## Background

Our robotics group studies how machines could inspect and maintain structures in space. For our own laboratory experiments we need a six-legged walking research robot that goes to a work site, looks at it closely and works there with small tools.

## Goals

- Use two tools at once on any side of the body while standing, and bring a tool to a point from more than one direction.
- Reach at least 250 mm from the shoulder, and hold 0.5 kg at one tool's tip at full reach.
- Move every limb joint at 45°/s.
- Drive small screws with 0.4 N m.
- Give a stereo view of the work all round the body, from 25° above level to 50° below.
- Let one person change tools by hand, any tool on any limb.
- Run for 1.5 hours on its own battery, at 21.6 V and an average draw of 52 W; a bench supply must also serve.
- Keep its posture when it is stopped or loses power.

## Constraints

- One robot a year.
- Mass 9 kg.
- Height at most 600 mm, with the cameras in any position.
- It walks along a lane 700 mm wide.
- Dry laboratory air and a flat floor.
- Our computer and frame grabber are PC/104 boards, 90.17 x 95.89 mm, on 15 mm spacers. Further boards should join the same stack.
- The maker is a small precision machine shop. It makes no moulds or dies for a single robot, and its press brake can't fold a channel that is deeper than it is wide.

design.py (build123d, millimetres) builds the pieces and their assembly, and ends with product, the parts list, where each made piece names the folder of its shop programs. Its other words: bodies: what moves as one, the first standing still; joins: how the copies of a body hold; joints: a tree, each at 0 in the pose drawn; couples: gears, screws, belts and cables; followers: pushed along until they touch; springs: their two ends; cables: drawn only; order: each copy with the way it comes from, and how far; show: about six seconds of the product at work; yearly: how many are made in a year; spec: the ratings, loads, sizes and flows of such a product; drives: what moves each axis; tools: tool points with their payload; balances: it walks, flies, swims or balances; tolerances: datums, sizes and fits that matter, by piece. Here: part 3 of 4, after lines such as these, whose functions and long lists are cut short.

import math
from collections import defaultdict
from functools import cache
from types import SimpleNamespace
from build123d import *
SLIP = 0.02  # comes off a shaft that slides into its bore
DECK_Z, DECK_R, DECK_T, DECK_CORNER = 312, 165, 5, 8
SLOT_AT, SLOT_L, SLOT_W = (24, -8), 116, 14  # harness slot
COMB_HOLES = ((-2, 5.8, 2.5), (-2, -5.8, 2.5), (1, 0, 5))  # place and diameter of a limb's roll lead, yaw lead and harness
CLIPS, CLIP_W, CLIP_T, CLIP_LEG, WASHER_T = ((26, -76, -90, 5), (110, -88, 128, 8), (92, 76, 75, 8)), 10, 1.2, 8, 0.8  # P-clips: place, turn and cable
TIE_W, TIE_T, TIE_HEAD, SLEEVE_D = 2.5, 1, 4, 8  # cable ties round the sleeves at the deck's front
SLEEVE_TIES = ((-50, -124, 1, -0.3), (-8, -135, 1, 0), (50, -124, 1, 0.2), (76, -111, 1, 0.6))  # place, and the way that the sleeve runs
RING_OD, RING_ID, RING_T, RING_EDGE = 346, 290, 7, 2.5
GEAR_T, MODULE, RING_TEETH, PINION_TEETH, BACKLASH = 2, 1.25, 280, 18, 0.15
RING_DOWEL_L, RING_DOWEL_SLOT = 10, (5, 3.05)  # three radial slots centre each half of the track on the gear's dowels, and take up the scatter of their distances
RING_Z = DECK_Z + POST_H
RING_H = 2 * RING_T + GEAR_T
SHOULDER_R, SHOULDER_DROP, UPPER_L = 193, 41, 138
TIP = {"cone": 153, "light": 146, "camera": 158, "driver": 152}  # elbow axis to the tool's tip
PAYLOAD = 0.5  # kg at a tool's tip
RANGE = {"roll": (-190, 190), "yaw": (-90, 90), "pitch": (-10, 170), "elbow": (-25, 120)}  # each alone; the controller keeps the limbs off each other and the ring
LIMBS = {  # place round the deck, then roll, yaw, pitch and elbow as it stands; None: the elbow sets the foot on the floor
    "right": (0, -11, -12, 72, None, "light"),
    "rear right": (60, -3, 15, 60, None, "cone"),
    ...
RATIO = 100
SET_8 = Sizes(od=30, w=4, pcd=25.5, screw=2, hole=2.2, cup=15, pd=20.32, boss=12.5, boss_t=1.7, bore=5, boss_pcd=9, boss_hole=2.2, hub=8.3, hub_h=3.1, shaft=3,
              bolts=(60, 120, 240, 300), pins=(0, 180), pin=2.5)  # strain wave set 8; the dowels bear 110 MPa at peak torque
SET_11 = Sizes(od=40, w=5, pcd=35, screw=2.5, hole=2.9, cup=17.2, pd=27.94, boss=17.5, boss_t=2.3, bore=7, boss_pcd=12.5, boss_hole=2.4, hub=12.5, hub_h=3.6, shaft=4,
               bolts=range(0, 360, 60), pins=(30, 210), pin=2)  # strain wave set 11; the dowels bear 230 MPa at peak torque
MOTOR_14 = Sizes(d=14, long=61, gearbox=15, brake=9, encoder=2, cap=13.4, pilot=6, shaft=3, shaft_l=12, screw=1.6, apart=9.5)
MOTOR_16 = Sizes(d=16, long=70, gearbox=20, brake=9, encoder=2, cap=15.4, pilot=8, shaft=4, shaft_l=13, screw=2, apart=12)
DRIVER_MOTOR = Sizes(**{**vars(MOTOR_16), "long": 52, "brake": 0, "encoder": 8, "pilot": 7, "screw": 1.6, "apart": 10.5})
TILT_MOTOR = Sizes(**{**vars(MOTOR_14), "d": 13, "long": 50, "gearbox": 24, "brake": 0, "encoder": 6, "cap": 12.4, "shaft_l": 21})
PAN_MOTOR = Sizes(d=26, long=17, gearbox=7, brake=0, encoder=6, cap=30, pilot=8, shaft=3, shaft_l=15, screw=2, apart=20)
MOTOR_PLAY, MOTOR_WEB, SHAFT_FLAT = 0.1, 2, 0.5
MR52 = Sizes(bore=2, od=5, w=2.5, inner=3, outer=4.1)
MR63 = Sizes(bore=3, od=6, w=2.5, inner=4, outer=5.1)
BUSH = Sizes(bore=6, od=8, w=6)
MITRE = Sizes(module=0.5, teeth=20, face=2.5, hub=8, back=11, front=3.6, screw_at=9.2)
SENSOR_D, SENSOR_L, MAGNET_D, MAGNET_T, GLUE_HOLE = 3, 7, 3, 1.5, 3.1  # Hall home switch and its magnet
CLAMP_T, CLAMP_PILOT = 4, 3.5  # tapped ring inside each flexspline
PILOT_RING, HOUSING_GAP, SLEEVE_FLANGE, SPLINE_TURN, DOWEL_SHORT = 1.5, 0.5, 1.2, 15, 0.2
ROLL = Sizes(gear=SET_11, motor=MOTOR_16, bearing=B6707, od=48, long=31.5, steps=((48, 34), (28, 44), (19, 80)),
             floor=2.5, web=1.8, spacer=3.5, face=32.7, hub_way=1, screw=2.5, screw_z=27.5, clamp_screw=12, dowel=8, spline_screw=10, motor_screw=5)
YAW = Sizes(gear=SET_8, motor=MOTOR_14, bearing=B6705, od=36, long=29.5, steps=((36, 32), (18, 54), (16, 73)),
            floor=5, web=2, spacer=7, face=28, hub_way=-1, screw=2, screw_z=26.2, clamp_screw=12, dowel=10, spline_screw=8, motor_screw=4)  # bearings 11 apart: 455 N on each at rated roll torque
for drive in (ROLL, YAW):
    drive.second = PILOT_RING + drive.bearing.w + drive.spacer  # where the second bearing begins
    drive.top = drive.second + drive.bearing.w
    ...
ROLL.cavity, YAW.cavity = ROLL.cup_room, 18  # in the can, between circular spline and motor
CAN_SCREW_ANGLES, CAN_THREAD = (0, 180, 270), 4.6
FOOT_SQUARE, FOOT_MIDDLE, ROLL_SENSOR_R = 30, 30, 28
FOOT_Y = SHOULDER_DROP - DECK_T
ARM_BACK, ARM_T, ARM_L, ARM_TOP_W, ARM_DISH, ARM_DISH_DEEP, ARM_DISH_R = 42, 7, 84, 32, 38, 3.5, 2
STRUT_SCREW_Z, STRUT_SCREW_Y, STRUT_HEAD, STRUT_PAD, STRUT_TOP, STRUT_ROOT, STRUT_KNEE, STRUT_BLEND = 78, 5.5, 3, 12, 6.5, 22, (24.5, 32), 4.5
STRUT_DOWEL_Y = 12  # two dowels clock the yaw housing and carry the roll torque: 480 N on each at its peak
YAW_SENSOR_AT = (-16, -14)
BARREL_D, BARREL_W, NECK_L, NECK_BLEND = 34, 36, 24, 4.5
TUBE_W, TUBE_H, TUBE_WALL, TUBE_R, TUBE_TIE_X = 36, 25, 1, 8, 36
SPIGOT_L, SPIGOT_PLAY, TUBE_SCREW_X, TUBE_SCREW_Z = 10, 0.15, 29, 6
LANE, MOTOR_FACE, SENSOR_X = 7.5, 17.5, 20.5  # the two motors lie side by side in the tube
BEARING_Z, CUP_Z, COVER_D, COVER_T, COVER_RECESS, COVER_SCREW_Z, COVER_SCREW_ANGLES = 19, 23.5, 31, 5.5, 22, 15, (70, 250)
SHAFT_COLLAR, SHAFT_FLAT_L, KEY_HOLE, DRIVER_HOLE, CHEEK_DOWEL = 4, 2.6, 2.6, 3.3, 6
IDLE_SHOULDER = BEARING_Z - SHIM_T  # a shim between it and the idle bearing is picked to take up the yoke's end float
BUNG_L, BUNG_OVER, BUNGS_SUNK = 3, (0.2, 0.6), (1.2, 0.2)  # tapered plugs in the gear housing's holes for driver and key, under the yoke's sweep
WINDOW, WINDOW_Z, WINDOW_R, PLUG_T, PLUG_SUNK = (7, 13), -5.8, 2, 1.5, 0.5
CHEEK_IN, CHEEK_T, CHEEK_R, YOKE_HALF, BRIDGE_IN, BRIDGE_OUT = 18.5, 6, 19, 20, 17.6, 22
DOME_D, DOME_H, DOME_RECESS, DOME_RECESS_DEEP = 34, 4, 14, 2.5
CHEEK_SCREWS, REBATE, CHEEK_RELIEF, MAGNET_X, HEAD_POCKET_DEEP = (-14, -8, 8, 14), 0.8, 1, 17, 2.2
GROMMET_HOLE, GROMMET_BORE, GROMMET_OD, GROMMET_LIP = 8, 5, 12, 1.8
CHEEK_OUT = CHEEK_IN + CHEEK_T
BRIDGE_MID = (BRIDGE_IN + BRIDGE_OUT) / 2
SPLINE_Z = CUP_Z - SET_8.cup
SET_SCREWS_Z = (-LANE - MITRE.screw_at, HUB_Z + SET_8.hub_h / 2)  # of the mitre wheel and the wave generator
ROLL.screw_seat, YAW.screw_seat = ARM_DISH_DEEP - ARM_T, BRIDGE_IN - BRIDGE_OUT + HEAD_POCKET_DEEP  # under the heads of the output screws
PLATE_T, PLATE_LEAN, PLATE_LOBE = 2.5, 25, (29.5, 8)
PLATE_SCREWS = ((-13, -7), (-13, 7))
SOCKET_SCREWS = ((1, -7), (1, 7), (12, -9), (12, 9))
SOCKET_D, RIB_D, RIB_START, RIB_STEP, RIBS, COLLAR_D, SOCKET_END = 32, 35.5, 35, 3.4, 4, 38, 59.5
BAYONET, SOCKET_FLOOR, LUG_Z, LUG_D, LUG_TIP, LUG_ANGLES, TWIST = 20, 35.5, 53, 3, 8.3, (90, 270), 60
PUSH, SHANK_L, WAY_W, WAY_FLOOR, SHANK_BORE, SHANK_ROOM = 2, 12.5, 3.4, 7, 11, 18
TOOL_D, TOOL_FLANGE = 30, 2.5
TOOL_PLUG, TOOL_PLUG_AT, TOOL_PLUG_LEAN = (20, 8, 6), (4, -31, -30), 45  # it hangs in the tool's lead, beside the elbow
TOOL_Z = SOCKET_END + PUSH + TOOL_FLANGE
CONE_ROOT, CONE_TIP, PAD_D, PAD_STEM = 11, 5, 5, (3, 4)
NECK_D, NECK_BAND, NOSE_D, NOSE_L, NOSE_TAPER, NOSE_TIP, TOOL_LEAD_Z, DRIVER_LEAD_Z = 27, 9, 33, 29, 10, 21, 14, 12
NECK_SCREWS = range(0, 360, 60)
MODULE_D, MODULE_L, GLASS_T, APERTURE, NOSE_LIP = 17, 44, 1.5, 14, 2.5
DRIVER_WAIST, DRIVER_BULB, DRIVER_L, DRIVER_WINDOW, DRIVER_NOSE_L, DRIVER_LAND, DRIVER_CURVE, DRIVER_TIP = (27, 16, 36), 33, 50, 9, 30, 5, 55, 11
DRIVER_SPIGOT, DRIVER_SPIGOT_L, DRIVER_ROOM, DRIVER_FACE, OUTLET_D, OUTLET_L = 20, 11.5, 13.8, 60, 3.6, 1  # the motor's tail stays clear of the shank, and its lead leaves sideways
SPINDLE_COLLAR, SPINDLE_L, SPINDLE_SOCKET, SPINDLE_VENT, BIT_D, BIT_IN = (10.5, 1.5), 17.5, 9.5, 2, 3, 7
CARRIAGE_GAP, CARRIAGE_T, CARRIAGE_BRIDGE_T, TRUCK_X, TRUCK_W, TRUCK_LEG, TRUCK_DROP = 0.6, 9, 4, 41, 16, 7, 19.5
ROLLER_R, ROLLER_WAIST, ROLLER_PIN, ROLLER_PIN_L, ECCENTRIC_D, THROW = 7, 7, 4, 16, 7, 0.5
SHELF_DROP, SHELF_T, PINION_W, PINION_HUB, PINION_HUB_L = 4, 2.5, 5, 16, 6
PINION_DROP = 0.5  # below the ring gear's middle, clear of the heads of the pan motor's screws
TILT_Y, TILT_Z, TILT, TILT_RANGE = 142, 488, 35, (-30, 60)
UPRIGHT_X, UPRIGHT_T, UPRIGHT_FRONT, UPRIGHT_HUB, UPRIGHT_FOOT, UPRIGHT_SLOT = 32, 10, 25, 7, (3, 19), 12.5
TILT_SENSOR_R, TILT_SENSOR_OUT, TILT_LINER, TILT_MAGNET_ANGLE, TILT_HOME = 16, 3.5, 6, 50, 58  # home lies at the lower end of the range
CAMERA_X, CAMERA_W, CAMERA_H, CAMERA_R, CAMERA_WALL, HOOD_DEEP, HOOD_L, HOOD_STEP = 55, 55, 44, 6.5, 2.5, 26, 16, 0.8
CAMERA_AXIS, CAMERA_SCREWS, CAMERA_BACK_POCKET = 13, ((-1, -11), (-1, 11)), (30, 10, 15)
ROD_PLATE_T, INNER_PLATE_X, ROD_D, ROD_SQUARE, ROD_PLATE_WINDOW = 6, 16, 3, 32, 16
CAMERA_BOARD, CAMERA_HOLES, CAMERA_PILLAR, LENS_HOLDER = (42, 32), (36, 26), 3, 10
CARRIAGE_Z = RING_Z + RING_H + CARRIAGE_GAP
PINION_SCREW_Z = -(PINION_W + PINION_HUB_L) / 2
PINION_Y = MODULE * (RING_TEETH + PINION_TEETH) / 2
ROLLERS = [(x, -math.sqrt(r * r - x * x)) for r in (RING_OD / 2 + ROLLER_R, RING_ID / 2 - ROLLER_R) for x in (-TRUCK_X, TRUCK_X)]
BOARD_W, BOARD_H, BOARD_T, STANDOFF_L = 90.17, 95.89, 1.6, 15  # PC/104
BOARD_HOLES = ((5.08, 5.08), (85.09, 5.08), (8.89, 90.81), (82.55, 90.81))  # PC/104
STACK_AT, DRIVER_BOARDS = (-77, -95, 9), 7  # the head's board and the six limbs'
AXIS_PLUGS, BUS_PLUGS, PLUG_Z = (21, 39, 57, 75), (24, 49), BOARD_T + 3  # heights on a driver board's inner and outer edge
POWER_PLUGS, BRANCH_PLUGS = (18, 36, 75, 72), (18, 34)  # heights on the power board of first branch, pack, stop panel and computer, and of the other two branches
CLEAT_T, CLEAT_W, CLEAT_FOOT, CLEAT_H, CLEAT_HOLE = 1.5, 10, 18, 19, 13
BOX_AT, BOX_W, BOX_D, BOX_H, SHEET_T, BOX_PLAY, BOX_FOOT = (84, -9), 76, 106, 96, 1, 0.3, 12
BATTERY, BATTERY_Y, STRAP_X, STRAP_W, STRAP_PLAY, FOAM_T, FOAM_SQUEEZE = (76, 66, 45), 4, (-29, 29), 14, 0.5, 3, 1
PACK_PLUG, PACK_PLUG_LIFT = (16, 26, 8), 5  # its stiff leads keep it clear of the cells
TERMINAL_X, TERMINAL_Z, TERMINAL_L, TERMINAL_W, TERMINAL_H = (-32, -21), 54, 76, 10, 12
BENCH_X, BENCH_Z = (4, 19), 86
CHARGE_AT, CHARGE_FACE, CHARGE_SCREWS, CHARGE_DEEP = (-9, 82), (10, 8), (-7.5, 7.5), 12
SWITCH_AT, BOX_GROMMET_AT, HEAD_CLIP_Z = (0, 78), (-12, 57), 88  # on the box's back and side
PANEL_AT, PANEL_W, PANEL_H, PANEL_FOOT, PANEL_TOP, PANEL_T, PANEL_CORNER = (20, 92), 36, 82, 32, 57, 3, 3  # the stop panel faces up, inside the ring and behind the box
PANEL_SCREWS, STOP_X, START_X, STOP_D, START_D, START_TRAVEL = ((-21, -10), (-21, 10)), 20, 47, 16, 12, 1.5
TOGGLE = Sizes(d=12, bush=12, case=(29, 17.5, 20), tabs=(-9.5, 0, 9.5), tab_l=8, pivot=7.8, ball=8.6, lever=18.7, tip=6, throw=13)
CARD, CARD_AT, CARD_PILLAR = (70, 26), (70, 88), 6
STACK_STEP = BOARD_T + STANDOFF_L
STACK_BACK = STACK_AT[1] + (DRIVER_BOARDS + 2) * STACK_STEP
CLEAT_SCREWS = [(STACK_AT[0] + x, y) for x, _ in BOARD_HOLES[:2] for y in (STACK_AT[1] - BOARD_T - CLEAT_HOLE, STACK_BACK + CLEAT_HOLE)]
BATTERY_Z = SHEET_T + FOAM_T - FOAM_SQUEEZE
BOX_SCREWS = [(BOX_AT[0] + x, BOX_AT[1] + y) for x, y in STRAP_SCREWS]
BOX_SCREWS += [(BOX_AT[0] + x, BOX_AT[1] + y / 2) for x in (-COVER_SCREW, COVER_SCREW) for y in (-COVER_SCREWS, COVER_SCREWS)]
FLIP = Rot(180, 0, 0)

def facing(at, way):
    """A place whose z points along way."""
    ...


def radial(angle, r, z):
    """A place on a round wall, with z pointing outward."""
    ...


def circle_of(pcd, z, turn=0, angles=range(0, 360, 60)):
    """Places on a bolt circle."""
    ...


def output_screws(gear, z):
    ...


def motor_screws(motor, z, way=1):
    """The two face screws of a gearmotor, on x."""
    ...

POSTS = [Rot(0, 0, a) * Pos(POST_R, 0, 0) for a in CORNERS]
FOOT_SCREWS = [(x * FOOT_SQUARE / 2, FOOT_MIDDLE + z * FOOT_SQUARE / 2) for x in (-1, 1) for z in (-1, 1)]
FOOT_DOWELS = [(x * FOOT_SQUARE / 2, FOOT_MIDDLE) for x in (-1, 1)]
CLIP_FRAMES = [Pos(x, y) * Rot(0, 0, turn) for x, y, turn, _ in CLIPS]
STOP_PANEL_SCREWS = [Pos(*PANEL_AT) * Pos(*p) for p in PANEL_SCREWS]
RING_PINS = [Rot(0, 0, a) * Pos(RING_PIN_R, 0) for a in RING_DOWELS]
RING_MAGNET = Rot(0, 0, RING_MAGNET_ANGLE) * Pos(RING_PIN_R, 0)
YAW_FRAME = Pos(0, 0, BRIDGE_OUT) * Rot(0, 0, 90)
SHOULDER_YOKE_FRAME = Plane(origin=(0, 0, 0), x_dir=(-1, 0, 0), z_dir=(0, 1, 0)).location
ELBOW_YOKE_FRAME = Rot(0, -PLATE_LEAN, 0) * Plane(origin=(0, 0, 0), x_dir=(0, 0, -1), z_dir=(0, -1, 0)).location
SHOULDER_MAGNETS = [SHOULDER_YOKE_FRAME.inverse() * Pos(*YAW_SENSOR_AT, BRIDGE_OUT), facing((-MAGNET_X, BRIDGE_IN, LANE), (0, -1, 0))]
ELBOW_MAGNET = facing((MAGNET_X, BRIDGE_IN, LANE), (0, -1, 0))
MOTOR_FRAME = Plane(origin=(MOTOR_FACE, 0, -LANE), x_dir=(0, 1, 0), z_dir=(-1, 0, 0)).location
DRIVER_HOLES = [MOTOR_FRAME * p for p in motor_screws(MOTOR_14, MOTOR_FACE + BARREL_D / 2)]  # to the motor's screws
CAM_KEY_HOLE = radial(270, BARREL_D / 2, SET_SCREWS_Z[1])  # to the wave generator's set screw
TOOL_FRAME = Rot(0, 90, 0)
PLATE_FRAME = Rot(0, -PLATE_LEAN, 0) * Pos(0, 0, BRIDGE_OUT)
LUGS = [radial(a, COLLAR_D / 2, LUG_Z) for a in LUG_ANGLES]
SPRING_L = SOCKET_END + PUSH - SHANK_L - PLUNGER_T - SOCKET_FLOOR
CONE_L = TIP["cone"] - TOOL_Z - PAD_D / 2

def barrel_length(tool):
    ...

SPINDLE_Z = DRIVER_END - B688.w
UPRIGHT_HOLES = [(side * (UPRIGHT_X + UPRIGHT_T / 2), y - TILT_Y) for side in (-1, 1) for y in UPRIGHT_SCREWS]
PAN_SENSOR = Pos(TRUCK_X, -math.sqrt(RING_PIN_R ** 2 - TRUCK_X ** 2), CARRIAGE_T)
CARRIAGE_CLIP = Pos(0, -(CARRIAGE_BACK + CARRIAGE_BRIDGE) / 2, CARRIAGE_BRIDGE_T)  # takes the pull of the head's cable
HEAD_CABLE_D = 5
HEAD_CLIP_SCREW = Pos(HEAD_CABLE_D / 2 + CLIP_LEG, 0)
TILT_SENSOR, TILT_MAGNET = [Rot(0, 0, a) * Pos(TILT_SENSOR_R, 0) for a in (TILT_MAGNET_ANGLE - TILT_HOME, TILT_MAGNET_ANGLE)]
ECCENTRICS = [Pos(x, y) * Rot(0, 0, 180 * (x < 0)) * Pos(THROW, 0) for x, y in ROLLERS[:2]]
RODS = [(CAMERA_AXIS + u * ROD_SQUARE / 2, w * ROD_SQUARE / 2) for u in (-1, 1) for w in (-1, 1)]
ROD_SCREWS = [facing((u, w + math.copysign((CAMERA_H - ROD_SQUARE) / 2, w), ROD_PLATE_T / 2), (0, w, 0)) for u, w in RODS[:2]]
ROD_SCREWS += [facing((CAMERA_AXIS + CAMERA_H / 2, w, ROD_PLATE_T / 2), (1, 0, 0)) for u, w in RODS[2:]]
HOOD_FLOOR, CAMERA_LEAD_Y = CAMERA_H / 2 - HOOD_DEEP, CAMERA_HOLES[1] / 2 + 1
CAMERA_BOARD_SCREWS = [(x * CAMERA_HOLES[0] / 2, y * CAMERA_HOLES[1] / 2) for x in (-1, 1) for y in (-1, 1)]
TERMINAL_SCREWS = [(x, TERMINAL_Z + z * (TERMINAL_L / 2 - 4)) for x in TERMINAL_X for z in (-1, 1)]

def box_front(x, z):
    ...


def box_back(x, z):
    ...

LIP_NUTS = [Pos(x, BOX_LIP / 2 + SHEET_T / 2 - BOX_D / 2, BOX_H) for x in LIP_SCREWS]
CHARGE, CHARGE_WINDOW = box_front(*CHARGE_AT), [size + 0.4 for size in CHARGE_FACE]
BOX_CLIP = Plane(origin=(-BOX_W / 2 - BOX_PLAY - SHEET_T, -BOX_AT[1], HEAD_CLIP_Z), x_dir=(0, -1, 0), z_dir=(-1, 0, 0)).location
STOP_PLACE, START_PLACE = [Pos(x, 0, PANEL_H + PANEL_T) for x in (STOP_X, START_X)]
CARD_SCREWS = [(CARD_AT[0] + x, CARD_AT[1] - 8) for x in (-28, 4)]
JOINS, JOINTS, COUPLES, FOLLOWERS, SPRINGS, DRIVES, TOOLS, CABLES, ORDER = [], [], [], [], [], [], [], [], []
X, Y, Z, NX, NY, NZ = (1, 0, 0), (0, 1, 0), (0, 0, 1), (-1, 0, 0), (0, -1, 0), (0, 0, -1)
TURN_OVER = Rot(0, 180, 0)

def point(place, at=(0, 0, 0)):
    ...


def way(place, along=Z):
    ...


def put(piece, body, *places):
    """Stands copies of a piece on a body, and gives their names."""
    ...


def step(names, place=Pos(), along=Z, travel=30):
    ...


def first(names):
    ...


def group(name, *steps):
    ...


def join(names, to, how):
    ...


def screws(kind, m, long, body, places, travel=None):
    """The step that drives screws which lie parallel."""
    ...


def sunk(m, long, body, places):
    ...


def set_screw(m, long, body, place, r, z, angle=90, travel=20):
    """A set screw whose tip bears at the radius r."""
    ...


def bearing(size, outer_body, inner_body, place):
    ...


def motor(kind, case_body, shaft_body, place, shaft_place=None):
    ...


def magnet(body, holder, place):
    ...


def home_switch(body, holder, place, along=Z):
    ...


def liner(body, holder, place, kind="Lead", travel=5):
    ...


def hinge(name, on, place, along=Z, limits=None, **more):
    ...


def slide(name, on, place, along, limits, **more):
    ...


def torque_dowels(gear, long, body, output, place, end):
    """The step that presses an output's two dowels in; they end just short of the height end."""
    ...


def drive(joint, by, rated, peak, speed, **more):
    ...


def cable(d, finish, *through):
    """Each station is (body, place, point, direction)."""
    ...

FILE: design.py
def inline_drive(joint, size, fixed, here, there, output):
    """A roll or yaw joint: gives the steps that fill its housing and screw the output on.
    The cup is meshed in its circular spline, in the open, before it goes over the wave generator."""
    d, title, series, gearmotor_name, rating = size
    gear, rotor, spline = d.gear, f"{joint} rotor", Pos(0, 0, d.seat)
    hinge(rotor, fixed, here)
    shaft = here * Pos(0, 0, d.face) * TURN_OVER
    unit = motor(gearmotor_name, fixed, rotor, shaft)
    cam_at = spline if d.hub_way > 0 else spline * Pos(0, 0, gear.w) * TURN_OVER
    cam, cup = put(f"Wave generator {series}", rotor, here * cam_at), put(f"Flexspline {series}", joint, there * spline)
    COUPLES.append({"follows": rotor, "drive": joint, "ratio": -RATIO, "between": cam + cup, "unit": True})
    drive(joint, unit, *rating, 45, brake=True)
    ring = join(put("Roll clamp ring" if d is ROLL else "Clamp ring", joint, there * Pos(0, 0, d.floor + gear.boss_t)), cup, "glue")
    mesh = group(f"{joint} mesh", first(cup), step(ring, here, Z, 25), step(put(f"Circular spline {series}", fixed, here * spline * Rot(0, 0, SPLINE_TURN)), here, Z, 8))
    power = group(f"{joint} drive", first(put(f"{title} can", fixed, here)), step(unit, here, Z, 80),
                  screws("Cap", d.motor.screw, d.motor_screw, fixed, [here * p for p in motor_screws(d.motor, d.face - MOTOR_WEB, -1)], 25),
                  step(cam, here, NZ, 20), set_screw(2, 3, rotor, here, d.motor.shaft / 2 - SHAFT_FLAT, d.hub_z), step(mesh, here, NZ, 15),
                  screws("Cap", gear.screw, d.spline_screw, fixed, [here * p * FLIP for p in circle_of(gear.pcd, d.seat, SPLINE_TURN)]))
    number = "6707" if d is ROLL else "6705"
    return [step(bearing(number, fixed, joint, here * Pos(0, 0, PILOT_RING)), here, Z, 90),
            step(put(f"{title} spacer", fixed, here * Pos(0, 0, PILOT_RING + d.bearing.w)), here, Z, 90),
            step(bearing(number, fixed, joint, here * Pos(0, 0, d.second)), here, Z, 90), step(put(f"{title} sleeve", joint, there), here, Z, 90),
            step(power, here, Z, 90), *[sunk(d.screw, 6, fixed, [here * radial(a, d.od / 2, d.screw_z)]) for a in CAN_SCREW_ANGLES],
            step(output, here, NZ, 12), screws("Cap", 2, d.clamp_screw, joint, [there * p * FLIP for p in output_screws(gear, d.screw_seat)])]

def mitre_drive(joint, link, cheek_body, here, there, switch_side):
    """A pitch or elbow joint: gives its filled housing with the drive cheek, its idle bearing, and the step that screws the cheek to the yoke.
    The cup is meshed in sight from the cover's side, and the wave generator follows it. Once the shim has taken up the shaft's float,
    the pinion is set through the cover's key hole, by the backlash at the window; then the window and the holes in the barrel are shut.
    A second shim, on the cover's journal, takes up the yoke's end float, so that the drive cheek keeps the shaft where it was set."""
    rotor, turning, spline = f"{joint} rotor", f"{joint} motor", Pos(0, 0, SPLINE_Z) * FLIP
    apex, flat = here * Pos(0, 0, -LANE), SET_8.shaft / 2 - SHAFT_FLAT
    pinion_at = apex * Plane(origin=(0, 0, 0), x_dir=NY, z_dir=X).location
    hinge(rotor, link, here)
    hinge(turning, link, apex, X)
    housing, cover = put("Gear housing", link, here), put("Gear cover", link, here * FLIP)
    unit = motor("Gearmotor 14", link, turning, here * MOTOR_FRAME, pinion_at * Pos(0, 0, MOTOR_FACE) * TURN_OVER)
    pinion, wheel = put("Mitre gear", turning, pinion_at), put("Mitre gear", rotor, apex * FLIP)
    cam, cup = put("Wave generator 8", rotor, here * spline), put("Flexspline 8", cheek_body, there * spline)
    COUPLES.append({"follows": rotor, "drive": joint, "ratio": RATIO, "between": cam + cup, "unit": True})
    COUPLES.append({"follows": turning, "drive": rotor, "ratio": 1, "between": pinion + wheel})
    drive(joint, unit, 2.4, 4.8, 45, brake=True)
    cheek_copy, ring_at = put("Drive cheek", cheek_body, there), there * spline * Pos(0, 0, SET_8.boss_t - SET_8.cup)
    ring, large = put("Clamp ring", cheek_body, ring_at), bearing("6705", cheek_body, link, there * Pos(0, 0, BEARING_Z))
    small = bearing("MR52", cheek_body, rotor, ring_at * Pos(0, 0, CLAMP_T - MR52.w))
    join(large[:1], cheek_copy, "press")
    join(small[:1], ring, "press")
    side = group(f"{joint} cheek", first(cheek_copy), torque_dowels(SET_8, CHEEK_DOWEL, cheek_body, cheek_copy, ring_at, 0), step(large, there, NZ, 10), step(cup, there, NZ, 10),
                 step(ring, there, NZ, 25), step(small, there, NZ, 20), screws("Cap", 2, 8, cheek_body, [there * p for p in output_screws(SET_8, CHEEK_OUT + DOME_H - DOME_RECESS_DEEP)]))
    shaft = group(f"{joint} shaft", first(put("Input shaft", rotor, here)), step(wheel, here, NZ, 15), set_screw(2, 3, rotor, here, flat, SET_SCREWS_Z[0], 270))
    small = bearing("MR52", link, rotor, here * FLIP * Pos(0, 0, BEARING_Z))
    join(small[:1], cover, "press")
    lid = group(f"{joint} cover", first(cover), step(small, here, Z, 10))
    filled = group(f"{joint} housing", first(housing), step(put("Circular spline 8", link, here * spline), here, NZ, 30),
                   screws("Cap", 2, 8, link, [here * spline * p for p in circle_of(SET_8.pcd, SET_8.w)], 35), step(side, there, Z, 25), step(cam, here, NZ, 30), step(unit, here, X, 35),
                   screws("Cap", 1.6, 4, link, [here * MOTOR_FRAME * p for p in motor_screws(MOTOR_14, MOTOR_WEB)], 40),
                   {"put": pinion, "path": [way(here, (-6, 0, 0)), way(here, (0, 0, -20))]}, step(shaft, here, NZ, 45), set_screw(2, 3, rotor, here, flat, SET_SCREWS_Z[1], 270),
                   step(put("Shim ring", rotor, here * Pos(0, 0, -BEARING_Z)), here, NZ, 6), step(lid, here, NZ, 15), *[sunk(2, 6, link, [here * radial(a, BARREL_D / 2, -COVER_SCREW_Z)]) for a in COVER_SCREW_ANGLES],
                   set_screw(2, 3, turning, pinion_at, MOTOR_14.shaft / 2 - SHAFT_FLAT, MITRE.screw_at),
                   *[step(join(put(f"{kind} hole plug", link, *[here * p * Pos(0, 0, -under) for p in holes]), housing, "press"), here * holes[0], Z, 6)
                     for kind, holes, under in zip(("Driver", "Key"), (DRIVER_HOLES, [CAM_KEY_HOLE]), BUNGS_SUNK)],
                   step(join(put("Window plug", link, here * Plane.XZ.location * Pos(0, WINDOW_Z, BARREL_D / 2 - PLUG_SUNK - PLUG_T)), housing, "press"), here, NY, 6),
                   home_switch(link, housing, here * facing((SENSOR_X, switch_side * TUBE_H / 2, LANE), (0, switch_side, 0))),
                   step(put("Idle bearing shim", link, here * FLIP * Pos(0, 0, IDLE_SHOULDER)), here, NZ, 6))
    idle = bearing("6705", cheek_body, link, there * FLIP * Pos(0, 0, BEARING_Z))
    return filled, idle, screws("Cap", 2, 10, cheek_body, [there * Pos(x, BRIDGE_MID, CHEEK_OUT) for x in CHEEK_SCREWS])


def tool_steps(tool, body, at):
    """Gives the steps that build a tool onto its shank; at is the face of the shank's flange."""
    if tool == "cone":
        cone = put("Foot cone", body, at)
        TOOLS.append({"on": cone[0], "at": point(at, (0, 0, TIP[tool] - TOOL_Z)), "payload_kg": PAYLOAD})
        return [step(cone, at, Z, 15), step(join(put("Foot pad", body, at * Pos(0, 0, CONE_L)), cone, "glue"), at, Z, 8)]
    if tool == "driver":
        face, hub = at * Pos(0, 0, DRIVER_FACE), at * Pos(0, 0, SPINDLE_Z)
        hinge("driver", body, at)
        unit, spindle, nose = motor("Driver motor", body, "driver", face), put("Driver spindle", "driver", hub), put("Driver nose", body, at * Pos(0, 0, DRIVER_L))
        case, rings = put("Driver body", body, at), bearing("688", body, "driver", hub)
        join(rings[:1], case, "press")
        join(rings[1:], spindle, "press")
        drive("driver", unit, 0.5, 0.8, 180)
        TOOLS.append({"on": nose[0], "at": point(at, (0, 0, TIP[tool] - TOOL_Z)), "payload_kg": PAYLOAD})
        tip = group("driver nose", first(nose), step(join(put("Spindle bush", body, at * Pos(0, 0, DRIVER_L + DRIVER_NOSE_L - BUSH.w)), nose, "press"), at, Z, 10))
        turning = group("driver spindle", first(spindle), step(join(put("Hex bit", "driver", hub * Pos(0, 0, SPINDLE_L)), spindle, "press"), at, Z, 12), step(rings, at, NZ, 10))
        whole = group("driver tool", first(case), liner(body, case, at * radial(270, TOOL_D / 2, DRIVER_LEAD_Z)), step(unit, at, NZ, 75),
                      screws("Cap", DRIVER_MOTOR.screw, 5, body, [face * p for p in motor_screws(DRIVER_MOTOR, MOTOR_WEB)], 22), step(turning, at, Z, 12), step(tip, at, Z, 42))
        return [step(whole, at, Z, 15)]
    long = barrel_length(tool)
    glass, nose = at * Pos(0, 0, long + NOSE_L - NOSE_LIP - GLASS_T), put("Tool nose", body, at * Pos(0, 0, long))
    TOOLS.append({"on": nose[0], "at": point(at, (0, 0, TIP[tool] - TOOL_Z)), "payload_kg": PAYLOAD})
    case = put(f"{tool.title()} barrel", body, at)
    return [step(case, at, Z, 15), liner(body, case, at * radial(270, TOOL_D / 2, TOOL_LEAD_Z)), step(put(f"{tool.title()} module", body, glass), at, Z, 35),
            *[set_screw(4, 5, body, at, MODULE_D / 2, long - NECK_BAND / 2, a) for a in NECK_SCREWS], step(put("Tool glass", body, glass), at, Z, 5), step(nose, at, Z, 35)]


def limb_frames(place, roll, yaw, pitch, elbow):
    base = Rot(0, 0, place) * Pos(SHOULDER_R, 0, DECK_Z - SHOULDER_DROP)
    rolled = base * Rot(roll, 0, 0)
    yawed = rolled * Rot(0, 0, yaw)
    upper = yawed * Rot(0, pitch, 0)
    return base, rolled, yawed, upper, upper * Pos(UPPER_L, 0, 0) * Rot(0, elbow, 0)


def over_floor(tool, fore):
    """How high the tool's lowest point lies."""
    if tool == "cone":
        return (fore * Pos(TIP[tool] - PAD_D / 2, 0, 0)).position.Z - PAD_D / 2
    return (fore * Pos(TIP[tool], 0, 0)).position.Z - (BIT_D if tool == "driver" else NOSE_TIP) / 2 * math.sqrt(1 - way(fore, X)[2] ** 2)


def standing_elbow(tool, *pose):
    """The elbow angle at which the tool's lowest point lies on the floor."""
    low, high = 30, 90
    assert over_floor(tool, limb_frames(*pose, low)[-1]) < 0, "the limb doesn't reach the floor"
    for _ in range(30):
        middle = (low + high) / 2
        low, high = (middle, high) if over_floor(tool, limb_frames(*pose, middle)[-1]) < 0 else (low, middle)
    return high


ROLL_FRAME = Plane(origin=(-ARM_BACK, 0, 0), x_dir=NY, z_dir=NX).location
PITCH_FRAME = Plane(origin=(0, 0, 0), x_dir=X, z_dir=Y).location
ELBOW_FRAME = Pos(UPPER_L, 0, 0) * Rot(0, 0, 180) * PITCH_FRAME
TOOL_PLUG_FRAME = Pos(*TOOL_PLUG_AT) * Rot(0, TOOL_PLUG_LEAN, 0) * Rot(90, 0, 0)
FRAMES, POSES = {}, {}


def limb(name, place, *pose, tool):
    """Builds one limb, and gives the steps that hang it under the deck."""
    pose = POSES[name] = (*pose[:3], standing_elbow(tool, place, *pose[:3]) if pose[3] is None else pose[3])
    base, rolled, yawed, upper, fore = FRAMES[name] = limb_frames(place, *pose)
    roll, yaw, pitch, elbow = links = [f"{name} {axis}" for axis in RANGE]
    for link, on, at, along, limits, angle in zip(links, ["frame"] + links, (base, rolled, yawed, fore), (X, Z, Y, Y), RANGE.values(), pose):
        aside = {"after": {yaw: RANGE["yaw"][1] - pose[1]}} if link == pitch else {}  # beyond 128 degrees the upper limb passes its roll drive only when yawed aside
        hinge(link, on, at, along, [round(end - angle, 1) for end in limits], **aside)
    shoulder_at, elbow_at, tool_at = yawed * SHOULDER_YOKE_FRAME, fore * ELBOW_YOKE_FRAME, fore * TOOL_FRAME

    # Upper limb
    near, shoulder_idle, close_shoulder = mitre_drive(pitch, pitch, yaw, upper * PITCH_FRAME, shoulder_at, -1)
    far, elbow_idle, close_elbow = mitre_drive(elbow, pitch, elbow, upper * ELBOW_FRAME, elbow_at, 1)
    tube_screws = [[upper * facing((x, y, side * TUBE_H / 2), (0, 0, side)) for x in (TUBE_SCREW_X, UPPER_L - TUBE_SCREW_X) for y in (-TUBE_SCREW_Z, TUBE_SCREW_Z)] for side in (-1, 1)]
    tube = put("Upper tube", pitch, upper)
    upper_limb = group(f"{name} upper limb", first(tube), step(put("Grommet", pitch, upper * Pos(UPPER_L / 2, 0, -TUBE_H / 2) * FLIP), upper, NZ, 8),
                       step(near, upper, NX, 60), step(far, upper, X, 60), *[screws("Button", 2.5, 5, pitch, places) for places in tube_screws],
                       {"put": join(put("Tube tie", pitch, *[upper * Pos(x, 0, 0) for x in (TUBE_TIE_X, UPPER_L - TUBE_TIE_X)]), tube, "tie"), "in_place": "tied"})

    # Forearm and tool. The lugs shut the plunger in; a hand pushes any tool home on any limb, and turns it clockwise into its notches
    coupling, plunger = f"{name} coupling", f"{name} plunger"
    yoke_copy, socket, plate_at = put("Elbow yoke", elbow, elbow_at), put("Tool socket", elbow, tool_at), tool_at * PLATE_FRAME
    join(elbow_idle[:1], yoke_copy, "press")
    shank, cap = put("Tool shank", coupling, tool_at * Pos(0, 0, SOCKET_END + PUSH)), put("Plunger", plunger, tool_at * Pos(0, 0, SOCKET_END + PUSH - SHANK_L))
    spring = put("Plunger spring", elbow, tool_at * Pos(0, 0, SOCKET_FLOOR))
    lugs = [step(join(put("Dowel 3x10", elbow, tool_at * p * Pos(0, 0, LUG_TIP - COLLAR_D / 2)), socket, "press"), tool_at * p, Z, 14) for p in LUGS]
    JOINTS.append({"name": coupling, "type": "turn-slide", "on": elbow, "moves": coupling, "at": point(tool_at, (0, 0, LUG_Z)), "axis": way(tool_at),
                   "range": {"slide": [-PUSH, 0], "turn": [0, TWIST]}, "after": {f"{coupling}.slide": -PUSH}, "holds_by": shank + lugs[0]["put"]})
    slide(plunger, elbow, tool_at, Z, (-PUSH, 0))
    FOLLOWERS.append({"joint": plunger, "between": cap + shank, "toward": 1})
    SPRINGS.append({"copy": spring[0], "from": [elbow, point(tool_at, (0, 0, SOCKET_FLOOR))], "to": [plunger, point(tool_at, (0, 0, SOCKET_FLOOR + SPRING_L))]})
    tool_copy = group(f"{name} tool", first(shank), *tool_steps(tool, coupling, tool_at * Pos(0, 0, TOOL_Z)))
    forearm = group(f"{name} forearm", first(yoke_copy), magnet(elbow, yoke_copy, elbow_at * ELBOW_MAGNET), step(put("Elbow plate", elbow, plate_at), plate_at, Z, 10),
                    screws("Button", 2.5, 6, elbow, [plate_at * Pos(*p, PLATE_T) for p in PLATE_SCREWS]), step(socket, plate_at, Z, 10),
                    sunk(2.5, 12, elbow, [elbow_at * facing((x, BRIDGE_IN, z), NY) for x, z in SOCKET_SCREWS]), step(elbow_idle, elbow_at, Z, 50),
                    step(spring, tool_at, Z, 30), step(cap, tool_at, Z, 30), *lugs,
                    step(tool_copy, tool_at, Z, 25) | {"turn": {"at": point(tool_at), "axis": way(tool_at), "angle": TWIST}})
    lower_limb = group(f"{name} lower limb", first(upper_limb), step(forearm, elbow_at, NZ, 50), close_elbow)

    # Shoulder
    yoke_copy, strut = put("Shoulder yoke", yaw, shoulder_at), put("Yaw housing", roll, rolled)
    join(shoulder_idle[:1], yoke_copy, "press")
    yoke_group = group(f"{name} yoke", first(yoke_copy), *[magnet(yaw, yoke_copy, shoulder_at * p) for p in SHOULDER_MAGNETS],
                       torque_dowels(SET_8, YAW.dowel, yaw, yoke_copy, yawed * YAW_FRAME, YAW.floor + SET_8.boss_t))
    yaw_unit = group(f"{name} yaw unit", first(strut), home_switch(roll, strut, rolled * Pos(*YAW_SENSOR_AT, BRIDGE_OUT + HOUSING_GAP) * FLIP),
                     liner(roll, strut, rolled * Pos(*YAW_SENSOR_AT, BRIDGE_OUT + YAW.long), "Yaw switch", 25),
                     *inline_drive(yaw, (YAW, "Yaw", 8, "Gearmotor 14", (2.4, 4.8)), roll, rolled * YAW_FRAME, yawed * YAW_FRAME, yoke_group),
                     step(shoulder_idle, shoulder_at, Z, 50), step(lower_limb, shoulder_at, Z, 50), close_shoulder)
    here, there = base * ROLL_FRAME, rolled * ROLL_FRAME
    foot, arm = put("Roll housing", "frame", here), put("Roll arm", roll, there)
    arm_group = group(f"{name} arm", first(arm), magnet(roll, arm, there * Pos(0, ROLL_SENSOR_R, 0)), torque_dowels(SET_11, ROLL.dowel, roll, arm, there, ROLL.floor + SET_11.boss_t),
                      step(join(put("Dowel 3x10", roll, *[there * Pos(x, STRUT_SCREW_Z, -ARM_T - 5) for x in (-STRUT_DOWEL_Y, STRUT_DOWEL_Y)]), arm, "press"), there, NZ, 10))
    dowels = join(put("Dowel 2x8", "frame", *[here * facing((x, FOOT_Y - 4, z), Y) for x, z in FOOT_DOWELS]), foot, "press")
    whole = group(f"{name} limb", first(foot), step(dowels, here, Y, 8), home_switch("frame", foot, here * Pos(0, ROLL_SENSOR_R, HOUSING_GAP) * FLIP),
                  liner("frame", foot, here * Pos(0, ROLL_SENSOR_R, ROLL.long), "Roll switch", 26),
                  *inline_drive(roll, (ROLL, "Roll", 11, "Gearmotor 16", (5, 9)), "frame", here, there, arm_group),
                  step(yaw_unit, rolled, X, 15), screws("Cap", 3, 10, roll, [there * Pos(x, STRUT_SCREW_Z, -STRUT_HEAD) for x in (-STRUT_SCREW_Y, STRUT_SCREW_Y)]))
    return [step(whole, base, NZ, 8), sunk(3, 10, "frame", [here * facing((x, FOOT_Y + DECK_T, z), Y) for x, z in FOOT_SCREWS]), step(put("Tool plug", elbow, fore * TOOL_PLUG_FRAME), fore, NY, 8)]


DECK = Pos(0, 0, DECK_Z)
CARRIAGE = Pos(0, 0, CARRIAGE_Z)
TILT_AXIS = Plane(origin=(0, -TILT_Y, TILT_Z), x_dir=NY, z_dir=NX).location
SIGHT = TILT_AXIS * Rot(0, 0, -TILT)
TILT_SWITCH = TILT_AXIS * TILT_SENSOR * Pos(0, 0, -UPRIGHT_X - UPRIGHT_T - TILT_SENSOR_OUT) * FLIP
BOX, PANEL = DECK * Pos(*BOX_AT), DECK * Pos(*PANEL_AT)
CARDS = [DECK * Pos(*STACK_AT) * Pos(0, k * STACK_STEP, 0) * Plane.XZ.location for k in range(DRIVER_BOARDS + 3)]
POWER_CARD = CARDS[-1] * Pos(BOARD_W, 0, BOARD_T) * TURN_OVER


def p_clip(body, place, d):
    """Gives the steps that screw a P-clip down."""
    seat = place * Pos(d / 2 + CLIP_LEG, 0, 2 * CLIP_T)
    return [step(put(f"P-clip {d}", body, place), place, Z, 12), step(put("Washer M4", body, seat), place, Z, 12), screws("Button", 4, 8, body, [seat * Pos(0, 0, WASHER_T)])]


def camera_place(side):
    return SIGHT * Plane(origin=(CAMERA_AXIS, 0, side * (CAMERA_X + CAMERA_W / 2)), x_dir=(0, 0, side), z_dir=X).location


def camera(side):
    """A camera in its housing, and the steps that screw it to its camera plate."""
    at, plate = camera_place(side), SIGHT * Pos(0, 0, side * (CAMERA_X - ROD_PLATE_T))
    floor = at * Pos(0, 0, HOOD_FLOOR)
    unit, holder = put("Camera board", "tilt", floor), floor * Pos(0, 0, CAMERA_PILLAR + BOARD_T)
    lens = group(f"lens {side:+}", first(put("Camera lens", "tilt", holder)), step(put("Lens lock ring", "tilt", holder * Pos(0, 0, LENS_HOLDER)), at, NZ, 10))
    case = put("Camera housing", "tilt", at)
    filled = group(f"camera {side:+}", first(case), liner("tilt", case, at * Pos(0, CAMERA_LEAD_Y, HOOD_FLOOR)), step(unit, at, Z, 30),
                   screws("Cap", 2, 8, "tilt", [floor * Pos(*p, CAMERA_PILLAR + BOARD_T) for p in CAMERA_BOARD_SCREWS], 30), step(lens, at, Z, 25))
    return [step(filled, at, X, 55), screws("Cap", 3, 12, "tilt", [plate * facing((*p, 0), (0, 0, -side)) for p in CAMERA_SCREWS])]


def head():
    """Gives the steps that set the stereo head on the ring."""
    hinge("pan", "frame", Pos(0, 0, RING_Z), Z, (-180, 180))
    hinge("tilt", "pan", TILT_AXIS, NZ, [end - TILT for end in TILT_RANGE])
    pinion_at = Pos(0, -PINION_Y, RING_Z + RING_H / 2 - PINION_DROP)
    hinge("pan pinion", "pan", pinion_at)
    plates = [SIGHT * Pos(0, 0, z) for z in (CAMERA_X - ROD_PLATE_T, INNER_PLATE_X, -INNER_PLATE_X - ROD_PLATE_T, -CAMERA_X)]
    plate = [put(f"{kind} plate", "tilt", p) for kind, p in zip(("Camera", "Rod", "Rod", "Camera"), plates)]
    grips = [[screws("Set", 2.5, 4, "tilt", [p * s * Pos(0, 0, 4 + ROD_D / 2 - (CAMERA_H - ROD_SQUARE) / 2)]) for s in ROD_SCREWS] for p in plates]
    unit = motor("Tilt motor", "tilt", "pan", SIGHT * Pos(0, 0, CAMERA_X) * FLIP, TILT_AXIS * Pos(0, 0, CAMERA_X) * TURN_OVER)
    drive("tilt", unit, 0.3, 0.45, 30)
    driven, idle = [bearing("MR63", "tilt", "pan", SIGHT * Pos(0, 0, z)) for z in (CAMERA_X - ROD_PLATE_T, ROD_PLATE_T - CAMERA_X - MR63.w)]
    join(driven[:1], plate[0], "press")
    join(idle[:1], plate[3], "press")
    right = group("right camera", first(plate[3]), step(idle, SIGHT, Z, 8), step(join(put("Tilt magnet", "tilt", plates[3] * TILT_MAGNET), plate[3], "glue"), SIGHT, Z, 8), *camera(-1))
    upright = put("Upright", "pan", TILT_AXIS * Pos(0, 0, -UPRIGHT_X - UPRIGHT_T))
    idle_upright = group("idle upright", first(upright), home_switch("pan", upright, TILT_SWITCH), liner("pan", upright, TILT_AXIS * TILT_SENSOR * Pos(0, 0, -UPRIGHT_X), "Tilt switch", 10))
    middle = UPRIGHT_X + UPRIGHT_T / 2
    bar = group("camera bar", first(plate[0]), step(driven, SIGHT, NZ, 8), step(unit, SIGHT, Z, 25),
                screws("Cap", 1.6, 8, "tilt", [plates[0] * p for p in motor_screws(TILT_MOTOR, 0, -1)]), *camera(1),
                step(put("Upright", "pan", TILT_AXIS * Pos(0, 0, UPRIGHT_X)), SIGHT, NZ, 15), set_screw(3, 5, "pan", TILT_AXIS, TILT_MOTOR.shaft / 2 - SHAFT_FLAT, middle),
                step(put("Camera rod", "tilt", *[SIGHT * Pos(*p) for p in RODS]), SIGHT, NZ, 30), *grips[0], step(plate[1], SIGHT, NZ, 80), *grips[1], step(plate[2], SIGHT, NZ, 45), *grips[2],
                step(idle_upright, SIGHT, NZ, 30), step(put("Dowel 3x20", "pan", TILT_AXIS * Pos(0, 0, -UPRIGHT_X - 20)), SIGHT, NZ, 15),
                set_screw(3, 5, "pan", TILT_AXIS, TILT_MOTOR.shaft / 2, -middle), step(right, SIGHT, NZ, 15), *grips[3])
    carriage, shelf = put("Carriage", "pan", CARRIAGE), CARRIAGE * Pos(0, -PINION_Y, 0)
    unit, pinion = motor("Pan motor", "pan", "pan pinion", shelf * Pos(0, 0, SHELF_T - SHELF_DROP) * FLIP), put("Pan pinion", "pan pinion", pinion_at)
    drive("pan", unit, 0.6, 1.2, 30)
    COUPLES.append({"follows": "pan pinion", "drive": "pan", "ratio": RING_TEETH / PINION_TEETH, "between": pinion + ["Ring gear-1"]})
    eccentrics = [CARRIAGE * p for p in ECCENTRICS]
    whole = group("head", first(carriage), home_switch("pan", carriage, CARRIAGE * PAN_SENSOR * Pos(0, 0, -SENSOR_L) * FLIP, NZ), step(put("Roller eccentric", "pan", *eccentrics), travel=12),
                  *[set_screw(3, 4, "pan", p, (ECCENTRIC_D - SLIP) / 2, CARRIAGE_T / 2, 0, 8) for p in eccentrics], step(unit, travel=25),
                  screws("Cap", 2, 5, "pan", [shelf * p for p in motor_screws(PAN_MOTOR, -SHELF_DROP, -1)]), step(pinion, along=NZ, travel=20),
                  set_screw(2.5, 6, "pan pinion", pinion_at, PAN_MOTOR.shaft / 2 - SHAFT_FLAT, PINION_SCREW_Z, 270), *p_clip("pan", CARRIAGE * CARRIAGE_CLIP, HEAD_CABLE_D),
                  step(bar, travel=15), sunk(3, 16, "pan", [CARRIAGE * Pos(*p) * FLIP for p in UPRIGHT_HOLES]))
    steps = [{"put": whole, "path": [[0, -4, 0], [0, 0, 60]]}]
    for x, y in ROLLERS:
        moves = [[math.copysign(30, x), 0, 0]] if math.hypot(x, y) > RING_OD / 2 else [[-math.copysign(8, x), 19, 0], [0, 0, 18]]
        steps.append({"put": put("Roller", "pan", Pos(x, y, RING_Z + RING_H / 2)), "path": moves})
    return steps + [step(put("Shoulder screw", "pan", *[CARRIAGE * Pos(*p) * FLIP for p in ROLLERS]), along=NZ, travel=26)]


def track():
    """Gives the steps that dowel the ring together, upside down, and screw it onto the posts."""
    gear, top = Pos(0, 0, RING_Z + RING_T), Pos(0, 0, RING_Z + RING_H)
    toothed = put("Ring gear", "frame", gear)
    dowels = join(put(f"Dowel 3x{RING_DOWEL_L}", "frame", *[gear * Pos(0, 0, (GEAR_T - RING_DOWEL_L) / 2) * p for p in RING_PINS]), toothed, "press")
    pinned = group("ring gear", first(toothed), step(dowels, along=NZ, travel=10))
    ring = group("ring", first(put("Upper ring", "frame", top)), step(put("Ring magnet", "frame", gear * Pos(0, 0, GEAR_T) * RING_MAGNET), along=NZ, travel=10),
                 step(pinned, along=NZ, travel=10), step(put("Lower ring", "frame", Pos(0, 0, RING_Z)), along=NZ, travel=10))
    return [step(ring), sunk(4, 25, "frame", [top * p for p in POSTS])]


def stack():
    """Gives the steps that stand the PC/104 stack on the deck."""
    front, back = CARDS[0], CARDS[-1]
    pillars = lambda card: step(put("Standoff", "frame", *[card * Pos(*p, BOARD_T) for p in BOARD_HOLES]), along=NY, travel=12)
    cleats = lambda y, turn: put("Stack cleat", "frame", *[DECK * Pos(STACK_AT[0] + x, y, 0) * Rot(0, 0, turn) for x, _ in BOARD_HOLES[:2]])
    steps = [first(put("Power board", "frame", POWER_CARD)), pillars(back), step(cleats(STACK_BACK, 90), along=Y, travel=10),
             step(put("Nut M3", "frame", *[back * Pos(*p, -CLEAT_T if k < 2 else 0) * FLIP for k, p in enumerate(BOARD_HOLES)]), along=Y, travel=10)]
    for card in CARDS[-2:0:-1]:
        steps += [step(put("Frame grabber" if card is CARDS[1] else "Head board" if card is CARDS[2] else "Driver board", "frame", card), along=NY, travel=10), pillars(card)]
    steps += [step([name for part in ("Computer", "Computer header") for name in put(part, "frame", front)], along=NY, travel=10),
              step(cleats(STACK_AT[1] - BOARD_T, -90), along=NY, travel=10), screws("Cap", 3, 8, "frame", [front * Pos(*p, BOARD_T + CLEAT_T) for p in BOARD_HOLES[:2]]),
              screws("Cap", 3, 6, "frame", [front * Pos(*p, BOARD_T) for p in BOARD_HOLES[2:]]),
              step(put("Wireless card", "frame", front * Pos(0, 0, BOARD_T + CARD_PILLAR)), along=NY, travel=10),
              screws("Cap", 2, 5, "frame", [front * Pos(*p, BOARD_T + CARD_PILLAR + 1) for p in CARD_SCREWS])]
    return [step(group("stack", *steps)), screws("Cap", 3, 6, "frame", [DECK * Pos(*p, CLEAT_T) for p in CLEAT_SCREWS])]

def battery_box():
    """Gives the steps that build the battery box on the deck. The pack is charged in place; to renew it, the cover and the straps come off,
    its plug is pulled, and it slides out past the right limb, which is rolled aside."""
    inside = Pos(0, 0, -SHEET_T) * FLIP
    switch, sockets, cells = BOX * box_back(*SWITCH_AT), [BOX * box_front(x, BENCH_Z) for x in BENCH_X], BOX * Pos(0, BATTERY_Y, 0)
    case, lever, floor = switch * Pos(0, 0, -SHEET_T), switch * Pos(0, 0, TOGGLE.pivot - SHEET_T), put("Box body", "frame", BOX)
    hinge("main switch", "frame", lever, Y, (-TOGGLE.throw, TOGGLE.throw), holds_by=["Switch lever-1", "Switch body-1"])  # bench, off, pack
    body = group("box", first(floor), step(join(put("Clinch nut M3", "frame", *[BOX * p * inside for p in LIP_NUTS]), floor, "press"), along=NZ, travel=5),
                 step(join(put("Battery pad", "frame", cells * Pos(0, 0, SHEET_T)), floor, "glue")),
                 step(put("Terminal block", "frame", *[BOX * box_front(x, TERMINAL_Z) for x in TERMINAL_X]), along=NY, travel=10),
                 screws("Cap", 3, 8, "frame", [BOX * box_front(*p) * Pos(0, 0, 3) for p in TERMINAL_SCREWS]),
                 step(put("Nut M3", "frame", *[BOX * box_front(*p) * inside for p in TERMINAL_SCREWS]), along=Y, travel=10), step(put("Grommet", "frame", BOX * box_back(*BOX_GROMMET_AT)), along=Y, travel=8),
                 step(put("Charge socket", "frame", BOX * CHARGE), along=Y, travel=10), screws("Cap", 2, 4, "frame", [BOX * CHARGE * Pos(0, y) for y in CHARGE_SCREWS]),
                 step(put("Bench socket", "frame", *sockets), along=NY), step(put("Nut M8x0.75", "frame", *[p * inside for p in sockets]), along=Y, travel=25),
                 step(put("Switch body", "frame", case) + put("Switch lever", "main switch", lever), along=NY, travel=32), step(put("Nut M12x1", "frame", switch), along=Y, travel=32))
    side = group("box side", first(put("Box side", "frame", BOX)), *p_clip("frame", BOX * BOX_CLIP, HEAD_CABLE_D), step(put("Nut M4", "frame", BOX * BOX_CLIP * HEAD_CLIP_SCREW * inside), along=X, travel=8))
    return [step(body), {"put": put("Battery", "frame", cells * Pos(0, 0, BATTERY_Z)), "path": [[0, 0, 4], [-85, 0, 0]]},
            *[{"put": put("Battery strap", "frame", cells * Pos(x, 0, SHEET_T)), "path": [[0, 0, 4], [math.copysign(20, x), 0, 0], [0, 0, 100]]} for x in STRAP_X],
            screws("Cap", 3, 6, "frame", [DECK * Pos(*p, 2 * SHEET_T) for p in BOX_SCREWS[:-4]]), step(put("Pack plug", "frame", cells * Pos(0, 0, BATTERY_Z + BATTERY[2] + PACK_PLUG_LIFT)), travel=8),
            step(side, along=NX, travel=8), screws("Cap", 3, 6, "frame", [DECK * Pos(*p, SHEET_T) for p in BOX_SCREWS[-4:-2]]),
            step(put("Box cover", "frame", BOX), travel=100), screws("Cap", 3, 6, "frame", [DECK * Pos(*p, SHEET_T) for p in BOX_SCREWS[-2:]] + [BOX * p * Pos(0, 0, SHEET_T) for p in LIP_NUTS])]


def stop_panel():
    """Gives the steps that stand the stop and start buttons on the deck, out of the roll arms' reach."""
    stop, start, behind = PANEL * STOP_PLACE, PANEL * START_PLACE, Pos(0, 0, -PANEL_T) * FLIP
    slide("stop button", "frame", stop, NZ, (0, 4), holds_by=["Stop head-1", "Stop body-1"])
    slide("start button", "frame", start, NZ, (0, START_TRAVEL), holds_by=["Start button-1", "Start body-1"])
    panel = group("stop panel", first(put("Stop panel", "frame", PANEL)),
                  step(put("Stop body", "frame", stop) + put("Stop head", "stop button", stop), travel=40), step(put("Nut M16x1", "frame", stop * behind), along=NZ, travel=38),
                  step(put("Start body", "frame", start) + put("Start button", "start button", start), travel=30), step(put("Nut M12x0.75", "frame", start * behind), along=NZ, travel=25))
    return [step(panel), screws("Button", 4, 8, "frame", [DECK * p * Pos(0, 0, PANEL_T) for p in STOP_PANEL_SCREWS])]


TIES = [DECK * Plane(origin=(x, y, SLEEVE_D / 2 + TIE_T), x_dir=(-dy, dx, 0), z_dir=(dx, dy, 0)).location for x, y, dx, dy in SLEEVE_TIES]


def cable_clips():
    """Gives the steps that hold the feeds on the deck."""
    steps = [s for p, (*_, d) in zip(CLIP_FRAMES, CLIPS) for s in p_clip("frame", DECK * p, d)]
    return steps + [{"put": put("Cable tie", "frame", *TIES), "in_place": "tied"}]


# Set screws, shoulder screws, the screws inside the drives and the tools' M24 threads go in with medium thread locker.
STEPS = [first(put("Deck", "frame", DECK)), step(put("Post", "frame", *[DECK * p for p in POSTS])), screws("Cap", 4, 16, "frame", [DECK * p * Pos(0, 0, -DECK_T) * FLIP for p in POSTS])]
for limb_name, (*angles, limb_tool) in LIMBS.items():
    STEPS += limb(limb_name, *angles, tool=limb_tool)
STEPS += [step(join(put("Harness comb", "frame", DECK * Pos(*SLOT_AT, -DECK_T)), ["Deck-1"], "press"), travel=8)]
STEPS += cable_clips() + battery_box() + stack() + stop_panel() + track() + head()


# ---------------------------------------------------------------- cables
# Rails. Pack: 21.6 V 4 Ah, with its own protection (25 A) and a charging port; it parts at the pack plug, and is charged in place at the black socket (25.2 V 2 A).
#   The main switch takes the pack or a bench supply on the two yellow sockets, never both. Wires of 2 mm2 lead to the power board's 20 A fuse; two transistors behind it block a reversed supply.
# Motor rail 21.6 V, 18.3 A with every bridge at its limit and every brake pulling in: behind a transistor that raises it in 0.1 s (0.3 A of inrush) and a 30 A relay that switches dry; either alone cuts it.
#   The start button latches both on. Either contact of the stop button, or the computer's watchdog, drops the latch, and nothing moves until start is pressed again.
#   The computer reads the latch and the point between transistor and relay, and the driver boards read the rail: it gives no watchdog signal while either cut-off is found stuck.
# Three branches, 6.5 A at most, each with a 7.5 A fuse, 8 A plugs and cores of 0.75 mm2. The first goes by the terminal blocks to the head board and two limb boards; the others to two limb boards each.
# Logic rail 21.6 V, ahead of the cut-offs, behind a 2 A time-lag fuse (8 A2s) and 1 ohm of pulse-proof resistors: charging its 2000 uF takes 0.5 A2s, 6 % of that.
#   It feeds each driver board's own 5 V and 3.3 V, and the power board's 5 V 3 A (computer, frame grabber, wireless card) and 12 V 1 A (relays; cameras, by the PC/104 bus and the frame grabber's plugs).
#   CAN goes from board to board, and the last has a 120 ohm plug.
# Each limb has one driver board: four bridges whose shunts limit them to the gears' peak torque (roll 0.92 A, the others 0.59 A), four brake outputs, and inputs for four encoders and four home switches.
#   The roll and yaw leads each carry one motor, brake, encoder and switch; the harness enters the upper tube and carries pitch, elbow and the tool's lead.
# The head board has shunts for pan, tilt and work light (0.1 A) and the driver (0.25 A: 0.8 N m). Every board reads its currents and can set lower limits, such as a screw's torque.
# One ten-core tool bus (driver with its encoder, light, 12 V and video) goes to all six tool plugs; each tool takes its own poles, and a foot cone leaves the plug capped.
# Every limb motor has a spring brake, whose coil hangs on the motor rail: it is pulled in once its joint's loop holds, and kept open at half voltage (0.25 W).
#   A stop, a watchdog trip or a loss of power shuts all 24 and the robot stays as it stands; the dropped relay's wirewound resistor takes the rail down in 20 ms.
# Each board writes its joints' angles to a ferroelectric memory as they move. The brakes, and the head's high gearing, keep them true without power, so nothing searches at a start.
#   The count is checked whenever a joint passes its magnet; the switches of pitch and elbow trip 12 degrees before a yoke meets its housing.
# The harnesses and yaw leads hang with a spare turn under the roll drives, for the whole range of roll, yaw and pitch.
# The head's cable carries pan, tilt, their switches, 12 V and video. From the clip on the box, near the ring's axis, it arches over the boards to the clip on the carriage.
# A cable tie behind each grommet takes the pull; these ties and the plugs on the boards aren't drawn

BLACK, WHITE, BEIGE, SCARLET = "black rubber", "#e6e6e2 plastic", "#dcc391 plastic", "#b02020 plastic"
MAROON, TOOL_BUS_Z, SPARE_R = "#5a1518 plastic", 14, 18
WORLD = Pos()
RAIL_PLUG, PACK_PLUG_AT, STOP_PLUG, COMPUTER_PLUG = POWER_PLUGS


def over_comb(card, lead, z):
    x, y, _ = COMB_HOLES[lead]
    return "frame", DECK, (SLOT_AT[0] + x, point(card, (0, 0, PLUG_Z))[1] + y, z), NZ


def in_clip(body, place, d, along):
    """The two stations of a cable in a P-clip."""
    return [(body, place, (0, side * along[1] * CLIP_W / 2, d / 2 + CLIP_T), along) for side in (-1, 1)]


def in_deck_clip(k, along):
    return in_clip("frame", DECK * CLIP_FRAMES[k], CLIPS[k][-1], along)


def in_tie(k):
    """The two stations of a sleeve in a cable tie."""
    return [("frame", TIES[k], (0, 0, side * TIE_W / 2), Z) for side in (-1, 1)]


def coil(place, centre, r, start, quarters, rise, widens=0):
    """Stations a quarter turn apart on a coil that turns from x to z and rises along y."""
    x, y, z = centre
    turns = [(k, r + k * widens, math.radians(start + 90 * k)) for k in range(quarters + 1)]
    return [("frame", place, (x + r * math.cos(a), y + k * rise, z + r * math.sin(a)), (-math.sin(a), 0, math.cos(a))) for k, r, a in turns]


def limb_cables(name, card, tool):
    base, rolled, yawed, upper, fore = FRAMES[name]
    roll, yaw, pitch, elbow = [f"{name} {axis}" for axis in RANGE]

    def start(plug):
        """From the board's plug down through the comb in the deck, and out between the roll motors' tails."""
        return [("frame", card, (BOARD_W - 1, AXIS_PLUGS[plug], PLUG_Z), X), over_comb(card, plug, 14), over_comb(card, plug, -8)]

    harness = start(2)
    cable(5, BLACK, *harness, ("frame", base, (30 - SHOULDER_R, 12, -18), (0.5, 0, -1)), *coil(base, (-110, 16, -38), SPARE_R, 270, 4, -1.5),
          (pitch, upper, (UPPER_L / 2 - 18, 0, -48), (1, 0, 0.3)), (pitch, upper, (UPPER_L / 2, 0, -TUBE_H / 2 - 6), Z), (pitch, upper, (UPPER_L / 2, 0, -7), Z))
    cable(2.5, BLACK, ("frame", card, (BOARD_W - 1, AXIS_PLUGS[3], PLUG_Z), X), over_comb(card, 2, 45), harness[1])  # the elbow's plug joins the harness
    tail = -ARM_BACK - ROLL.face - MOTOR_16.long
    cable(2.5, BLACK, *start(0), ("frame", base, (tail - 12, 0, 10), (0.3, 0, -1)), ("frame", base, (tail, 0, 0), X))
    top = BRIDGE_OUT + YAW.face + MOTOR_14.long
    cable(2.5, BLACK, *start(1), ("frame", base, (30 - SHOULDER_R, -12, -18), (0.5, 0, -1)), *coil(base, (-110, -10, -38), SPARE_R, 270, 4, -1), (roll, rolled, (-38, -31, -8), Z),
          (roll, rolled, (-38, -22, ARM_L - 10), Z), (roll, rolled, (-28, -8, top + 4), (0.4, 0.4, 1)), (roll, rolled, (-10, 0, top + 12), X), (roll, rolled, (0, 0, top), NZ))
    cable(1.2, BLACK, ("frame", base, (-ARM_BACK - HOUSING_GAP - SENSOR_L, 0, ROLL_SENSOR_R), NX), ("frame", base, (-ARM_BACK - ROLL.long - 4, 0, ROLL_SENSOR_R), NX),
          ("frame", base, (tail + 14, 0, 11), NX), ("frame", base, (tail - 12, 0, 10), (0.3, 0, -1)))  # roll home switch
    cable(1.2, BLACK, (roll, rolled, (*YAW_SENSOR_AT, BRIDGE_OUT + HOUSING_GAP + SENSOR_L), Z), (roll, rolled, (*YAW_SENSOR_AT, BRIDGE_OUT + YAW.long + 10), Z),
          (roll, rolled, (-28, -8, top + 4), (0.4, 0.4, 1)))  # yaw home switch
    for side in (-1, 1):  # inside the tube, to the tails of the pitch and elbow motors and along the lanes to their home switches
        end, switch = [UPPER_L / 2 + side * (x - UPPER_L / 2) for x in (MOTOR_FACE + MOTOR_14.long, SENSOR_X)]
        cable(2, BLACK, (pitch, upper, (UPPER_L / 2, 0, -7), (side, 0, 0)), (pitch, upper, (end + 9 * side, 0, -8), (0, -side, 1)), (pitch, upper, (end, -side * LANE, 0), (-side, 0, 0)))
        cable(1.2, BLACK, (pitch, upper, (UPPER_L / 2, 0, -7), (-side, 0, 0)), (pitch, upper, (switch + 22 * side, side * LANE, -2 * side), (-side, 0, 0)),
              (pitch, upper, (switch, side * LANE, side * (TUBE_H / 2 - SENSOR_L)), (0, 0, side)))
    behind, ahead = [(elbow, fore * TOOL_PLUG_FRAME, (side * TOOL_PLUG[0] / 2, 0, TOOL_PLUG[2] / 2), X) for side in (-1, 1)]
    cable(3, WHITE, (pitch, upper, (UPPER_L / 2, 0, -TUBE_H / 2 - GROMMET_LIP), NZ), (pitch, upper, (UPPER_L / 2 + 16, -20, -24), (1, -1, 0.4)),
          (pitch, upper, (UPPER_L - 38, -30, 4), (0.6, -0.2, 1)), (pitch, upper, (UPPER_L - 20, -36, 17), X), behind)  # it bows over the elbow's axis, for the whole range
    if tool != "cone":
        coupling, lead = f"{name} coupling", TOOL_Z + (DRIVER_LEAD_Z if tool == "driver" else TOOL_LEAD_Z)
        inlet = TIP[tool] - NOSE_LIP - GLASS_T - MODULE_L
        cable(3, WHITE, ahead, (elbow, fore, (28, -32, -44), X), (coupling, fore, (lead - 12, -28, -12), (1, 0.2, 1)), (coupling, fore, (lead, -13, 0), Y),
              (coupling, fore, (inlet, 0, 0), X) if tool != "driver" else (coupling, fore, (lead, -DRIVER_MOTOR.cap / 2 - OUTLET_L, 0), Y))


for k, limb_name in enumerate(("front left", "front right", "left", "right", "rear left", "rear right")):
    limb_cables(limb_name, CARDS[3 + k], LIMBS[limb_name][-1])

HEAD_LEADS = ("frame", WORLD, (30, -68, 404), Z)
HEAD_CLIP = in_clip("pan", CARRIAGE * CARRIAGE_CLIP, HEAD_CABLE_D, NY)
